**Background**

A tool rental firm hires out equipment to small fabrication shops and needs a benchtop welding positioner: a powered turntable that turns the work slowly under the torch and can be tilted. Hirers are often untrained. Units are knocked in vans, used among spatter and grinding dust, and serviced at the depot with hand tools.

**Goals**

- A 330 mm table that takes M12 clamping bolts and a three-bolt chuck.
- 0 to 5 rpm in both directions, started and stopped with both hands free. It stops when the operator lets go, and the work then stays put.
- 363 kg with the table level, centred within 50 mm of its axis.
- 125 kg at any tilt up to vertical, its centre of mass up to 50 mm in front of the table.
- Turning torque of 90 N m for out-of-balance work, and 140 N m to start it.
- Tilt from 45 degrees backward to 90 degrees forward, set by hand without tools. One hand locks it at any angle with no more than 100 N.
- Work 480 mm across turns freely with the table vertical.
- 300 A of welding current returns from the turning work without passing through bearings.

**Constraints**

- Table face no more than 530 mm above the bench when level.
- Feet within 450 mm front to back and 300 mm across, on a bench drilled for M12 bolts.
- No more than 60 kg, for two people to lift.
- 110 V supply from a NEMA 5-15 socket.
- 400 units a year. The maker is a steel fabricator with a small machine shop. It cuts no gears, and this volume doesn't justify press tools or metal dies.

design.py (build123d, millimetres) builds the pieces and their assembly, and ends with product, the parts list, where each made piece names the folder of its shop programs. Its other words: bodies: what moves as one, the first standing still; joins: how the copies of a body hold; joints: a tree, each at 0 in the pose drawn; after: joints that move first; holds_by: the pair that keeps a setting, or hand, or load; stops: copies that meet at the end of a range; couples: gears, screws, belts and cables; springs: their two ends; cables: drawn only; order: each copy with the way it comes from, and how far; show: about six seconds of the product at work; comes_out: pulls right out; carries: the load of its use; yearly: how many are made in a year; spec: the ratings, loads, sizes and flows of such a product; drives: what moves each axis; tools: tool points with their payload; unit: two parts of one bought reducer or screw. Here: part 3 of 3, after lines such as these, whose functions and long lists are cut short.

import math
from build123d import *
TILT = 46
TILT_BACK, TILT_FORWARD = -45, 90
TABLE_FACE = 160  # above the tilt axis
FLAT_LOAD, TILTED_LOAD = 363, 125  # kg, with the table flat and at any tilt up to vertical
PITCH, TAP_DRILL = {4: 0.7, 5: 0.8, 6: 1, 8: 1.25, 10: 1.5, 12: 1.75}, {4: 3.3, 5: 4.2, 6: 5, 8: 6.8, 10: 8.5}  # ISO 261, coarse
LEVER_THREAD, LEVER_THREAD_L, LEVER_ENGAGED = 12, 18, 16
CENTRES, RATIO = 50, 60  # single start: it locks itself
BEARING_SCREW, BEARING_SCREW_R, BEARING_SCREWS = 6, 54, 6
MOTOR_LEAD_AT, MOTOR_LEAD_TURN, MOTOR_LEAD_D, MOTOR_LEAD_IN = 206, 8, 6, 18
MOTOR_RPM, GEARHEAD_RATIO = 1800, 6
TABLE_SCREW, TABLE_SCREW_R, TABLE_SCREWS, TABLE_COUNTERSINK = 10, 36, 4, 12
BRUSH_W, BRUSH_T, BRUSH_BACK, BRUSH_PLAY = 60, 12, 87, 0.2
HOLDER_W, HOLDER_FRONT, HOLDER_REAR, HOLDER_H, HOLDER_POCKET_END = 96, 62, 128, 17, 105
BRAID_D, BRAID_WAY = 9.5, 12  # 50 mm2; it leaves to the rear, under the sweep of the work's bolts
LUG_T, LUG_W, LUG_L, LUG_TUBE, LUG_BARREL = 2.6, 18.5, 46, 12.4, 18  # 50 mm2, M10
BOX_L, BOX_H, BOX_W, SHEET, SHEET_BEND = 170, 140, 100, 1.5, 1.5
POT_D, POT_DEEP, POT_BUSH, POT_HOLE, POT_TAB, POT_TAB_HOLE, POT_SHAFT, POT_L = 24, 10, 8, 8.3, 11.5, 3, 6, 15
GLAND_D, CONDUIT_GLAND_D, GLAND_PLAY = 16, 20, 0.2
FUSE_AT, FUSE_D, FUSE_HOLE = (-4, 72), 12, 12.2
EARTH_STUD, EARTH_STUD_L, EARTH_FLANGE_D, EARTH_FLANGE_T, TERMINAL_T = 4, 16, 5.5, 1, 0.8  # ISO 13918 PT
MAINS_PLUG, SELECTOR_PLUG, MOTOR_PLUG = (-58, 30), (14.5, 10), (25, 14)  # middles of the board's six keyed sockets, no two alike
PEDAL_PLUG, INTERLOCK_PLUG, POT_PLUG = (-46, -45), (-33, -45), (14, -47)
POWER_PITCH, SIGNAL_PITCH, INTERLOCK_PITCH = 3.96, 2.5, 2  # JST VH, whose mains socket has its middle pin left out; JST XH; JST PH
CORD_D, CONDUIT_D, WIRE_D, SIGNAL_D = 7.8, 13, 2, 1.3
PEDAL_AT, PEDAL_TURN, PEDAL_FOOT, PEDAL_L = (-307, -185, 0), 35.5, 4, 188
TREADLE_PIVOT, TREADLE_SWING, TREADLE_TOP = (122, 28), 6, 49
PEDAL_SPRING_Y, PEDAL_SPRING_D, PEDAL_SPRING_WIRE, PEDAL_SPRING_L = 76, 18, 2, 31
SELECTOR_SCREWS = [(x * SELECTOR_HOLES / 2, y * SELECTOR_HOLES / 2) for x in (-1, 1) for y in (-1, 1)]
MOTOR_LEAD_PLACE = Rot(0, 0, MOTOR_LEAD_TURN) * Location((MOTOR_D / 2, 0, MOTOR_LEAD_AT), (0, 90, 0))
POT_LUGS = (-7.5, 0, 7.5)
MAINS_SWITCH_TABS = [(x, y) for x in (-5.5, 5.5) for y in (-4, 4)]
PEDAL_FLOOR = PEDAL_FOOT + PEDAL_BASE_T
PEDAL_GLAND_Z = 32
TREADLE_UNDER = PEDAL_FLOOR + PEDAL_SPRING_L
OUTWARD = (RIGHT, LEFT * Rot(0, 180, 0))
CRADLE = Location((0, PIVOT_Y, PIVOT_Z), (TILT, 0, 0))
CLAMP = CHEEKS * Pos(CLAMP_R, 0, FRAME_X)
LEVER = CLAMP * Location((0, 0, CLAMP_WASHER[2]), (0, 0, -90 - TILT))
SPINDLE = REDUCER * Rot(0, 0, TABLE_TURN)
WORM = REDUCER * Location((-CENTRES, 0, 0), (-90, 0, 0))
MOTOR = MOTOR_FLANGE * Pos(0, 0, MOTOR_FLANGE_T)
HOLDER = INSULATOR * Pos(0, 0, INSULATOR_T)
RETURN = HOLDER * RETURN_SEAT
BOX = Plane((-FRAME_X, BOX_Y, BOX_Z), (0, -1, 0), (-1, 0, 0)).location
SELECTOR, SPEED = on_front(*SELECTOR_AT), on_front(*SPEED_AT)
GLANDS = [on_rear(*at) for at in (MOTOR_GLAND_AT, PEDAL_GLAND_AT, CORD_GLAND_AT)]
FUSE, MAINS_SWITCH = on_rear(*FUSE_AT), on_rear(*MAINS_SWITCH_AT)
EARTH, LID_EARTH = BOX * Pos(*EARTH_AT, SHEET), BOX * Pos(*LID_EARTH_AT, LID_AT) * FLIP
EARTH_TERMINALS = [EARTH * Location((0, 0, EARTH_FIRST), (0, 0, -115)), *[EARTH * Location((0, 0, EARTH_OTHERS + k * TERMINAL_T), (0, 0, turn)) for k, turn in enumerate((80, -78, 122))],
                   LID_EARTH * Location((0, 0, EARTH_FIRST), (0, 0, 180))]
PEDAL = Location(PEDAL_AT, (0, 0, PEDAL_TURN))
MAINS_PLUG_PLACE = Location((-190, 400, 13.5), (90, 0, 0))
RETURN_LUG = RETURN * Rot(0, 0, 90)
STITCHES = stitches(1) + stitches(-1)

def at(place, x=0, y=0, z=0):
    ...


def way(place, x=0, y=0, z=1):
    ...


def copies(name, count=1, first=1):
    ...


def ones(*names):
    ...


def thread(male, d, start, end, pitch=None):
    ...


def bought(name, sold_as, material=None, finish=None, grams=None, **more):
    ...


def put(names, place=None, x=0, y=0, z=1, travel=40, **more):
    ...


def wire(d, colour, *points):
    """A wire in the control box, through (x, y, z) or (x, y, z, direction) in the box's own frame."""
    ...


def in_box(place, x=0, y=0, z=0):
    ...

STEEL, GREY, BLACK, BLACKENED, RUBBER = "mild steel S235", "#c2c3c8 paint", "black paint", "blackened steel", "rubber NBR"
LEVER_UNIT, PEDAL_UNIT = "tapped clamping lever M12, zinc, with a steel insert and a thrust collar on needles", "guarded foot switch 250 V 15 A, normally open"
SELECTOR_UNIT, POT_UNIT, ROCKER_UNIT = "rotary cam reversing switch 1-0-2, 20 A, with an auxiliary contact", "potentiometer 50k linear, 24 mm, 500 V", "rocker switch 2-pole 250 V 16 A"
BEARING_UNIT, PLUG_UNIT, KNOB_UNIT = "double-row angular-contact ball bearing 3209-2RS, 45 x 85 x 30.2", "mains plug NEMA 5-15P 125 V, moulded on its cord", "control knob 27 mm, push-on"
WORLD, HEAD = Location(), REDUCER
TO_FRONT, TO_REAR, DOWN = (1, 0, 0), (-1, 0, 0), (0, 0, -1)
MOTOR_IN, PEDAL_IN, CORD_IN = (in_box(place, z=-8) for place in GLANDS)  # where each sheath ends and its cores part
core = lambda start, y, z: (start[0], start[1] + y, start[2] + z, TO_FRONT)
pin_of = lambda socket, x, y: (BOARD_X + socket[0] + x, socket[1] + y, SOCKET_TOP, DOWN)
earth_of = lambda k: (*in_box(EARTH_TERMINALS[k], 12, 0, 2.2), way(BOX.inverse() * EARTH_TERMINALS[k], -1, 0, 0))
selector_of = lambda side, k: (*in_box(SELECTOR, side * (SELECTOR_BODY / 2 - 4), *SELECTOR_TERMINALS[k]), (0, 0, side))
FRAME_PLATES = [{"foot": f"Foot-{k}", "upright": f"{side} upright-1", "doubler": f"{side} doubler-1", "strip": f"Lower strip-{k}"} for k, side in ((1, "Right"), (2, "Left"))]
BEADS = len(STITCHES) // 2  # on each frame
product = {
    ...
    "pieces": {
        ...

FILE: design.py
        **bought("Insulator washer", "ISO7089 M6"), **bought("Insulator screw", "ISO4762 M6x20"), **bought("Holder screw", "ISO4762 M6x25"),
        **bought("Brush", "copper-graphite earthing brush 60 x 12, 300 A, with braid", "copper", "#5a4038 paint", 140),
        **bought("Return stud", "ROD M10x45", "brass", "brass"), **bought("Return washer", "ISO7089 M10", "brass", "brass"), **bought("Return nut", "ISO4032 M10", "brass", "brass"),
        **bought("Braid lug", "tubular cable lug 50 mm2 M10", "copper", "copper", 20),
        **bought("Box washer", "serrated lock washer DIN 6798 A M5", "spring steel", "zinc steel", 0.4), **bought("Box screw", "ISO7045 M5x8"),
        **bought("Lid screw", "ISO7045 M4x10"), **bought("Lid nut", "CLINCH M4"), **bought("Standoff", "STANDOFF M3x10"), **bought("Board screw", "ISO7045 M3x6"),
        **bought("Earth stud", "weld stud M4 x 16, ISO 13918 PT, steel 4.8, copper plated", STEEL, "copper plated steel", 1.35, threads=[thread(True, EARTH_STUD, (0, 0, 2), (0, 0, EARTH_STUD_L))]),
        **bought("Earth washer", "serrated lock washer DIN 6798 A M4", "spring steel", "zinc steel", 0.25), **bought("Earth nut", "ISO4032 M4"), **bought("Earth terminal", "ring terminal M4, 1.5 mm2", "copper", "zinc steel", 1),
        **bought("Selector body", SELECTOR_UNIT, "PA6", "black plastic", 110, threads=[thread(False, 4, (*p, -SHEET), (*p, -SHEET - 12)) for p in SELECTOR_SCREWS]),
        **bought("Selector frame", SELECTOR_UNIT, "ABS", "black plastic", 10), **bought("Selector face", SELECTOR_UNIT, "ABS", "#e4e4e6 plastic", 2), **bought("Selector knob", SELECTOR_UNIT, "PA6", "black plastic", 12),
        **bought("Selector screw", "ISO7045 M4x12"),
        **bought("Potentiometer", POT_UNIT, "steel", "zinc steel", 14, threads=[thread(True, POT_BUSH, (0, 0, -SHEET), (0, 0, POT_BUSH - SHEET), 0.75)]), **bought("Potentiometer shaft", POT_UNIT, "brass", "steel", 4),
        **bought("Potentiometer nut", "panel nut M8 x 0.75", "steel", "zinc steel", 1, threads=[thread(False, POT_BUSH, (0, 0, 0), (0, 0, 2), 0.75)]),
        **bought("Speed knob", KNOB_UNIT, "ABS", "black plastic", 8), **bought("Speed knob cap", KNOB_UNIT, "aluminium", "chrome", 1),
        **bought("Motor gland", "cable gland M16 x 1.5 for 6 mm", "PA6", "black plastic", 7, threads=[thread(True, GLAND_D, (0, 0, 0), (0, 0, -8), 1.5)]),
        **bought("Cord gland", "cable gland M16 x 1.5 for 8 mm", "PA6", "black plastic", 7, threads=[thread(True, GLAND_D, (0, 0, 0), (0, 0, -8), 1.5)]),
        **bought("Conduit gland", "conduit gland M20 x 1.5 for 13 mm", "PA6", "black plastic", 10, threads=[thread(True, CONDUIT_GLAND_D, (0, 0, 0), (0, 0, -8), 1.5)]),
        **bought("Conduit gland nut", "gland lock nut M20 x 1.5", "PA6", "black plastic", 2, threads=[thread(False, CONDUIT_GLAND_D, (0, 0, 0), (0, 0, 5), 1.5)]),
        **bought("Gland nut", "gland lock nut M16 x 1.5", "PA6", "black plastic", 2, threads=[thread(False, GLAND_D, (0, 0, 0), (0, 0, 5), 1.5)]),
        **bought("Fuse holder", "panel fuse holder 5 x 20 with fuse T 4 A 250 V", "bakelite", "black plastic", 6, threads=[thread(True, FUSE_D, (0, 0, 0), (0, 0, -10), 1)]),
        **bought("Fuse holder nut", "panel nut M12 x 1", "PA6", "black plastic", 1, threads=[thread(False, FUSE_D, (0, 0, 0), (0, 0, 3), 1)]),
        **bought("Mains switch", ROCKER_UNIT, "PA6", "black plastic", 7), **bought("Mains rocker", ROCKER_UNIT, "PA6", "red plastic", 2),
        **bought("Mains plug", PLUG_UNIT, "PVC", "black plastic", 30), **bought("Mains plug pins", PLUG_UNIT, "brass", "brass", 8),
        **bought("Pedal base", PEDAL_UNIT, "aluminium", "#9c9c9e paint", 520), **bought("Pedal hood", PEDAL_UNIT, "aluminium", "#f08a14 paint", 560), **bought("Pedal gasket", PEDAL_UNIT, RUBBER, "black rubber", 4),
        **bought("Pedal treadle", PEDAL_UNIT, "aluminium", "#9c9c9e paint", 160), **bought("Pedal spring", PEDAL_UNIT, "spring steel", "steel", 6, flexible=True), **bought("Pedal foot", PEDAL_UNIT, RUBBER, "black rubber", 2),
    },
    "bodies": {
        "frame": ones("Foot"),
        "cradle": [*ones("Cradle top", "Right cheek", "Left cheek", "Friction disc", "Clamp stud", "Clamp washer", "Bearing housing", "Bearing outer ring", "Reducer housing", "Worm cap", "Motor flange", "Oil plug", "Reducer plate",
                         "Gearhead", "Motor body", "Motor end cap", "Motor grommet", "Brush insulator", "Brush holder", "Brush", "Return stud", "Braid lug"),
                   *[copy for name, count in (("Pivot bush", 2), ("Bearing screw", BEARING_SCREWS), ("Housing washer", 4), ("Housing screw", 4), ("Plate washer", 4), ("Plate screw", 4), ("Motor brush cap", 2), ("Motor screw", 4),
                                              ("Insulator washer", 2), ("Insulator screw", 2), ("Holder screw", 2), ("Brush spring", 2), ("Return washer", 3), ("Return nut", 2)) for copy in copies(name, count)]],
        "table": [*ones("Spindle", "Table", "Table insulator", "Worm wheel", "Wheel key", "Bearing inner ring", "Circlip"), *copies("Screw bush", TABLE_SCREWS), *copies("Table screw", TABLE_SCREWS)],
        "worm": ones("Worm", "Motor shaft", "Motor key"),
        "clamp lever": ones("Clamp lever", "Lever collar", "Lever screw"),
        "selector knob": ones("Selector knob"),
        "speed knob": ones("Potentiometer shaft", "Speed knob", "Speed knob cap"),
        "rocker": ones("Mains rocker"),
        "treadle": ones("Pedal treadle"),
    },
    "joins": [
        *[[f"Foot-{1 + k // 2}", f"Foot pad-{k + 1}", "weld"] for k in range(4)],
        *[[f"Pad weld-{k + 1}", plate, "weld"] for k in range(8) for plate in (f"Foot-{1 + k // 4}", f"Foot pad-{1 + k // 2}")],
        *[[f"{side} upright-1", other, "weld"] for k, side in ((1, "Right"), (2, "Left")) for other in (f"Foot-{k}", f"{side} doubler-1", f"Lower strip-{k}")],
        *[[f"Weld bead-{k + 1}", FRAME_PLATES[k // BEADS][plate], "weld"] for k, (_, *plates) in enumerate(STITCHES) for plate in plates],
        *[["Cradle top-1", f"{side} cheek-1", "weld"] for side in ("Right", "Left")],
        ["Pivot bush-1", "Right cheek-1", "press"], ["Pivot bush-2", "Left cheek-1", "press"], ["Oiler-1", "Pivot pin-1", "press"], ["Oiler-2", "Pivot pin-2", "press"],
        ["Clamp stud-1", "Right cheek-1", "press"], ["Friction disc-1", "Right cheek-1", "glue"], ["Bearing inner ring-1", "Spindle-1", "press"], ["Speed knob-1", "Potentiometer shaft-1", "press"],
        ["Box front-1", "Control box-1", "weld"], ["Box rear-1", "Control box-1", "weld"], ["Lid gasket-1", "Box lid-1", "glue"],
        ["Earth stud-1", "Control box-1", "weld"], ["Earth stud-2", "Box lid-1", "weld"],
        *[[copy, "Control box-1", "press"] for copy in copies("Lid nut", 4) + copies("Standoff", 4)],
        ["Circlip-1", "Spindle-1", "snap"], ["Mains switch-1", "Box rear-1", "snap"],
    ],
    "joints": [
        {"name": "tilt", "type": "hinge", "on": "frame", "moves": "cradle", "at": at(CRADLE), "axis": [1, 0, 0], "range": [TILT_BACK - TILT, TILT_FORWARD - TILT], "after": {"clamp": 90},
         "holds_by": ["Friction disc-1", "Right doubler-1"]},
        {"name": "clamp", "type": "screw", "on": "cradle", "moves": "clamp lever", "at": at(LEVER), "axis": [1, 0, 0], "pitch": PITCH[LEVER_THREAD], "range": [0, round(360 * LEVER_ENGAGED / PITCH[LEVER_THREAD])], "comes_out": True},
        {"name": "rotation", "type": "hinge", "on": "cradle", "moves": "table", "at": at(SPINDLE), "axis": way(SPINDLE)},
        {"name": "worm", "type": "hinge", "on": "cradle", "moves": "worm", "at": at(WORM), "axis": way(WORM)},
        {"name": "direction", "type": "hinge", "on": "frame", "moves": "selector knob", "at": at(SELECTOR), "axis": way(SELECTOR), "range": [-60, 60], "holds_by": ["Selector knob-1", "Selector body-1"]},
        {"name": "speed", "type": "hinge", "on": "frame", "moves": "speed knob", "at": at(SPEED), "axis": way(SPEED), "range": [-150, 150], "holds_by": ["Potentiometer shaft-1", "Potentiometer-1"]},
        {"name": "mains", "type": "hinge", "on": "frame", "moves": "rocker", "at": at(MAINS_SWITCH, z=1), "axis": way(MAINS_SWITCH, 1, 0, 0), "range": [0, 20], "holds_by": ["Mains rocker-1", "Mains switch-1"]},
        {"name": "pedal", "type": "hinge", "on": "frame", "moves": "treadle", "at": at(PEDAL, 0, *TREADLE_PIVOT), "axis": way(PEDAL, 1, 0, 0), "range": [0, TREADLE_SWING]},
    ],
    "stops": [{"joint": "tilt", "at": end - TILT, "between": ["Clamp stud-1", "Right upright-1"]} for end in (TILT_BACK, TILT_FORWARD)],
    "couples": [{"follows": "worm", "drive": "rotation", "ratio": RATIO, "between": ["Worm-1", "Worm wheel-1"], "unit": True}],
    "springs": [{"copy": "Pedal spring-1", "from": ["frame", at(PEDAL, 0, PEDAL_SPRING_Y, PEDAL_FLOOR)], "to": ["treadle", at(PEDAL, 0, PEDAL_SPRING_Y, TREADLE_UNDER)]}],
    # The motor gives 0.4 N m an ampere above 0.2 A. Through 6:1 (90%) and 60:1 (50% running, 38% from rest) that is 100 N m at 1.8 A, and 145 N m from rest at the board's limit of 3.15 A.
    "drives": [{"joint": "rotation", "by": ["Gearhead-1", "Motor shaft-1"], "rated": 90, "peak": 140, "speed": 6 * MOTOR_RPM / GEARHEAD_RATIO / RATIO}],
    "tools": [{"on": "Table-1", "at": at(SPINDLE, z=TABLE_FACE), "payload_kg": FLAT_LOAD}],
    "carries": [{"on": ["Table-1"], "newtons": round(9.81 * TILTED_LOAD)}],
    # Rails: 110 V AC, 2.5 A, from the cord through the 4 A fuse (live core) and the two-pole switch to J1 of the speed board, its varistor, its dropper and its isolated 12 V module.
    #        145 V DC, behind the relay, from the board's bridge and reservoir. The MOSFET chops it at 10 kHz, 70% at most, to 0 to 90 V, 1.8 A (3.15 A at the limit); out to the reversing selector and back at J2, and from J5 to the gear motor.
    #        12 V DC, 28 mA, at mains potential, from the dropper and its zener, for the controller. It holds the armature's voltage, less its I R drop, at the setting of the speed potentiometer (J4), so that the speed stays under load.
    #        12 V DC, 50 mA, isolated, through the selector's auxiliary contact (J6) and the pedal (J3, in the conduit) to the relay's coil.
    # Releasing the pedal drops the relay, which cuts the mains from the bridge and lays the armature on a brake resistor. So does the selector's middle position, and the relay then waits a second or two, so that the motor stands before it is reversed.
    # The worm holds the table. There is no encoder, holding brake or fan on it.
    # Cord, motor, pedal and lid are earthed at the box's stud, and the frame through the serrated washers of the box's screws.
    # Welding current, 300 A, leaves the table's hub by the brush and its braid to the return stud. Table and holder are insulated, so that none of it goes round through the bearing; the work lead belongs on that stud, and on the frame it strikes no arc.
    "cables": [
        {"d": MOTOR_LEAD_D, "finish": "black rubber", "through": [
            ["cradle", at(MOTOR * MOTOR_LEAD_PLACE, z=-MOTOR_LEAD_IN), way(MOTOR * MOTOR_LEAD_PLACE)], ["cradle", at(MOTOR * MOTOR_LEAD_PLACE, z=8), way(MOTOR * MOTOR_LEAD_PLACE)], ["cradle", [55, 226, 508]],
            ["cradle", [60, 235, 441]], ["frame", [52, 213, 376]], ["frame", [28, 190, 260]], ["frame", [-15, 190, 160]], ["frame", [-70, 184, 136]], ["frame", [-121, 160, 171]],
            ["frame", at(GLANDS[0], z=25), way(GLANDS[0], z=-1)], ["frame", at(GLANDS[0], z=-8), way(GLANDS[0], z=-1)]]},
        {"d": CONDUIT_D, "finish": "black plastic", "through": [
            ["frame", at(PEDAL, 0, PEDAL_L + 18, PEDAL_GLAND_Z), way(PEDAL, 0, 1, 0)], ["frame", [-463, 75, 16]], ["frame", [-479, 176, 10]], ["frame", [-440, 262, 7]], ["frame", [-330, 300, 7]], ["frame", [-200, 310, 7]],
            ["frame", [-110, 305, 10]], ["frame", [-68, 262, 32]], ["frame", [-84, 212, 72]], ["frame", [-124, 166, 111]], ["frame", at(GLANDS[1], z=23), way(GLANDS[1], z=-1)], ["frame", at(GLANDS[1], z=7), way(GLANDS[1], z=-1)]]},
        {"d": CORD_D, "finish": "black rubber", "through": [
            ["frame", at(MAINS_PLUG_PLACE, z=46), way(MAINS_PLUG_PLACE)], ["frame", [-190, 310, 22]], ["frame", [-186, 230, 50]], ["frame", [-183, 170, 110]],
            ["frame", at(GLANDS[2], z=28), way(GLANDS[2], z=-1)], ["frame", at(GLANDS[2], z=-8), way(GLANDS[2], z=-1)]]},
        {"d": BRAID_D, "finish": "copper", "through": [
            *[["cradle", at(HOLDER, 0, y, BRUSH_T / 2), way(HOLDER, 0, 1, 0)] for y in (BRUSH_BACK, HOLDER_REAR)], ["cradle", at(HOLDER, 5, 164, 4), way(HOLDER, 0, 1, 0)], ["cradle", at(HOLDER, -25, 193, 4), way(HOLDER, -1, 0, 0)],
            *[["cradle", at(RETURN_LUG, LUG_L - LUG_W / 2 + x, 0, LUG_TUBE / 2 + 0.1), way(RETURN_LUG, -1, 0, 0)] for x in (8, -10)]]},
        wire(WIRE_D, "black", core(CORD_IN, 2, 1), (-48, -36, 74), (-34, -18, 75), (*in_box(FUSE, 3, 0, -37), TO_REAR)),
        wire(WIRE_D, "black", (*in_box(FUSE, -3, 0, -37), TO_FRONT), (-34, 12, 68), (*in_box(MAINS_SWITCH, *MAINS_SWITCH_TABS[0], -20), TO_REAR)),
        wire(WIRE_D, "white", core(CORD_IN, -1, 2), (-45, -38, 84), (-22, -4, 84), (-40, 28, 79), (*in_box(MAINS_SWITCH, *MAINS_SWITCH_TABS[2], -20), TO_REAR)),
        wire(WIRE_D, "black", (*in_box(MAINS_SWITCH, *MAINS_SWITCH_TABS[1], -20), TO_FRONT), (-47, 30, 52), pin_of(MAINS_PLUG, 0, -POWER_PITCH)),
        wire(WIRE_D, "white", (*in_box(MAINS_SWITCH, *MAINS_SWITCH_TABS[3], -20), TO_FRONT), (-36, 38, 60), pin_of(MAINS_PLUG, 0, POWER_PITCH)),
        wire(WIRE_D, "green", core(CORD_IN, -1, -2), (-60, -52, 58), (-68, -58, 24), (-77, -42, 8), earth_of(0)),
        wire(WIRE_D, "green", core(MOTOR_IN, -1, -1.3), (-63, 24, 22), (-63.5, 18, 12), earth_of(1)),
        wire(WIRE_D, "green", core(PEDAL_IN, -1, -2), (-62, -44, 23), (-61, -34, 11), earth_of(2)),
        wire(WIRE_D, "green", (*in_box(EARTH_TERMINALS[4], 12, 0, 2.2), TO_REAR), (-24, -42, 88), (10, -58, 62), (20, -30, 50), (-20, -12, 44), (-66, 4, 40), (-79, 13, 22), earth_of(3)),  # slack to lay the lid aside
        *[wire(WIRE_D, colour, core(MOTOR_IN, 1, 1.2 * side), (-58, 21, 33 + 2 * side), (-30, 16 + 2 * side, 38), (8, 14 + 2 * side, 39), (29, 14 + 2 * side, 34), pin_of(MOTOR_PLUG, 0, side * POWER_PITCH / 2))
          for colour, side in (("red", -1), ("black", 1))],
        *[wire(WIRE_D, colour, (*pin_of(SELECTOR_PLUG, 0, (k - 1.5) * POWER_PITCH)[:3], (0, 0, 1)), *way_up, selector_of(side, terminal))
          for k, (colour, side, terminal, way_up) in enumerate((("red", -1, 2, [(25, 4, 62), (36, 8, 93)]), ("black", -1, 3, [(26, 9, 62), (28, 20, 86), (40, 29, 94)]),
                                                                ("brown", 1, 0, [(30, 9, 29), (52, 10, 32)]), ("blue", 1, 1, [(28, 19, 28), (52, 30, 33)])))],
        *[wire(SIGNAL_D, colour, (*pin_of(INTERLOCK_PLUG, x, 0)[:3], (0, 0, 1)), (-12 + x, -36, 44), (18 + x, -12, 72), (27 + x, y - 3, 90), selector_of(-1, terminal))
          for colour, x, y, terminal in (("violet", INTERLOCK_PITCH / 2, 10, 4), ("white", -INTERLOCK_PITCH / 2, 31, 5))],
        *[wire(SIGNAL_D, colour, core(PEDAL_IN, 1.5, z), (-50, -41, 32 + 2 * z), pin_of(PEDAL_PLUG, x, 0)) for colour, x, z in (("brown", -SIGNAL_PITCH / 2, -1), ("blue", SIGNAL_PITCH / 2, 1.5))],
        *[wire(SIGNAL_D, colour, (*in_box(SPEED, x, -21, -3.5), TO_REAR), (45, -49, 58 - x), pin_of(POT_PLUG, -k * SIGNAL_PITCH, 0)) for colour, x, k in zip(("orange", "yellow", "grey"), POT_LUGS, (1, 0, -1))],
    ],
    "order": [
        *[{"group": f"{side.lower()} frame", "steps": [
            put(f"Foot-{k}"), put(copies("Foot pad", 2, 2 * k - 1), WORLD, z=-1), put(f"{side} upright-1", WORLD), put([f"{side} doubler-1", f"Lower strip-{k}"], WORLD, inward, 0, 0),
            put(copies("Weld bead", BEADS, 1 + BEADS * (k - 1)) + copies("Pad weld", 4, 4 * k - 3), in_place="poured")]}
          for side, k, inward in (("Right", 1, -1), ("Left", 2, 1))],
        {"group": "brush", "steps": [
            put("Brush-1"), put(copies("Brush spring", 2), HEAD, 0, 1, 0), put("Brush holder-1", HEAD), put("Return stud-1", RETURN), put("Braid lug-1", RETURN), put("Return washer-1", RETURN),
            put("Return nut-1", RETURN), put("Return washer-2", RETURN), put("Return washer-3", RETURN), put("Return nut-2", RETURN)]},
        {"group": "table", "steps": [put("Table-1"), put("Table insulator-1", HEAD, z=-1), put("Spindle-1", HEAD, z=-1, travel=60), put(copies("Screw bush", TABLE_SCREWS), HEAD, z=-1), put(copies("Table screw", TABLE_SCREWS), HEAD, z=-1), put("Wheel key-1", SPINDLE, 1, 0, 0)]},
        {"group": "motor", "steps": [put([*ones("Gearhead", "Motor body", "Motor end cap", "Motor grommet", "Motor shaft"), *copies("Motor brush cap", 2)]), put("Motor key-1", MOTOR, 1, 0, 0)]},
        {"group": "reducer", "steps": [
            put(ones("Reducer housing", "Worm", "Worm wheel", "Worm cap", "Motor flange", "Oil plug")), put("@motor", MOTOR, travel=50), put(copies("Motor screw", 4), MOTOR, travel=90),
            put("Reducer plate-1", HEAD, z=-1), put(copies("Housing washer", 4), HEAD, z=-1), put(copies("Housing screw", 4), HEAD, z=-1)]},
        {"group": "cradle", "steps": [
            put("Cradle top-1"), put("Right cheek-1", WORLD, 1, 0, 0), put("Left cheek-1", WORLD, -1, 0, 0), put("Pivot bush-1", WORLD, 1, 0, 0), put("Pivot bush-2", WORLD, -1, 0, 0),
            put("Clamp stud-1", CLAMP, z=-1, travel=50), put("Friction disc-1", CLAMP),
            put(ones("Bearing outer ring", "Bearing inner ring"), HEAD), put("Bearing housing-1", HEAD), put(copies("Bearing screw", BEARING_SCREWS), HEAD),
            put("Brush insulator-1", HEAD), put(copies("Insulator washer", 2), HEAD), put(copies("Insulator screw", 2), HEAD, travel=50), put("@brush", HEAD), put(copies("Holder screw", 2), HEAD),
            put("@table", HEAD, travel=140), put("Circlip-1", HEAD, z=-1, travel=100),  # the inner ring is backed from below as the spindle is pressed in, and the brush is held back by its braid
            put("@reducer", HEAD, z=-1, travel=110), put(copies("Plate washer", 4), HEAD, z=-1), put(copies("Plate screw", 4), HEAD, z=-1)]},
        put("@left frame"), put(copies("Tie bar", 3), WORLD, 1, 0, 0), put(copies("Tie washer", 3, 4), WORLD, -1, 0, 0), put(copies("Tie screw", 3, 4), WORLD, -1, 0, 0),
        put("Pivot pin-2", OUTWARD[1]), put([*copies("Pivot screw", 3, 4), "Oiler-2"], OUTWARD[1]), put("@cradle", WORLD, 1, 0, 0, travel=260),
        put("@right frame", WORLD, 1, 0, 0, travel=120), put("Pivot pin-1", OUTWARD[0]), put([*copies("Pivot screw", 3), "Oiler-1"], OUTWARD[0]),
        put(copies("Tie washer", 3), WORLD, 1, 0, 0), put(copies("Tie screw", 3), WORLD, 1, 0, 0),  # all six are drawn tight now, with the pins in line
        put("Clamp washer-1", CLAMP), put(ones("Clamp lever", "Lever collar", "Lever screw"), CLAMP),
        {"group": "box", "steps": [put("Control box-1"), put(copies("Standoff", 4), BOX, z=-1), put(copies("Lid nut", 4), BOX, z=-1, travel=20),
                                   put("Earth stud-1", BOX, travel=110), put("Box front-1", BOX, 1, 0, 0), put("Box rear-1", BOX, -1, 0, 0)]},

        put("@box", BOX), put(copies("Box washer", 4), BOX, travel=20), put(copies("Box screw", 4), BOX, travel=20),
        *[put(copy, BOX, travel=20) for copy in ("Earth washer-1", "Earth terminal-1", "Earth nut-1", "Earth terminal-2", "Earth terminal-3", "Earth terminal-4", "Earth washer-2", "Earth nut-2")],
        put("Speed board-1", BOX, travel=100), put(copies("Board screw", 4), BOX, travel=20),
        put(ones("Motor gland", "Conduit gland", "Cord gland", "Fuse holder"), FUSE, travel=50), put([*copies("Gland nut", 2), "Conduit gland nut-1"], FUSE, z=-1, travel=15), put("Fuse holder nut-1", FUSE, z=-1), put(ones("Mains switch", "Mains rocker"), FUSE),
        put("Selector body-1", BOX, travel=70), put("Selector frame-1", SELECTOR), put(copies("Selector screw", 4), SELECTOR), put("Selector face-1", SELECTOR), put("Selector knob-1", SELECTOR),
        put(ones("Potentiometer", "Potentiometer shaft"), SPEED, z=-1, travel=20), put("Dial plate-1", SPEED), put("Potentiometer nut-1", SPEED), put(ones("Speed knob", "Speed knob cap"), SPEED),
        {"group": "lid", "steps": [put("Box lid-1"), *[put(copy, LID_EARTH, travel=20) for copy in ("Earth stud-2", "Lid gasket-1", "Earth washer-3", "Earth terminal-5", "Earth nut-3")]]},
        put("@lid", BOX), put(copies("Lid screw", 4), BOX),
        put(ones("Mains plug", "Mains plug pins"), WORLD), put([*ones("Pedal base", "Pedal hood", "Pedal gasket", "Pedal treadle", "Pedal spring"), *copies("Pedal foot", 4)], WORLD),
    ],
    "show": [
        {"move": {"clamp": 90}, "seconds": 0.3}, {"move": {"tilt": -TILT}, "seconds": 0.7}, {"move": {"tilt": TILT_FORWARD - TILT}, "seconds": 1.1}, {"move": {"tilt": 0}, "seconds": 0.6},
        {"move": {"clamp": 0, "direction": 60, "speed": -150}, "seconds": 0.4}, {"move": {"pedal": TREADLE_SWING}, "seconds": 0.1}, {"move": {"rotation": 90}, "seconds": 3, "steady": True}, {"move": {"pedal": 0}, "seconds": 0.1},
    ],
    "spec": {"grams": 54500, "volts": 110, "watts": 160,
             "loads": [{"on": "Table-1", "newtons": round(9.81 * FLAT_LOAD), "way": way(SPINDLE, z=-1), "at": at(SPINDLE, z=TABLE_FACE)}, {"joint": "clamp", "newtons": 250}]},
}
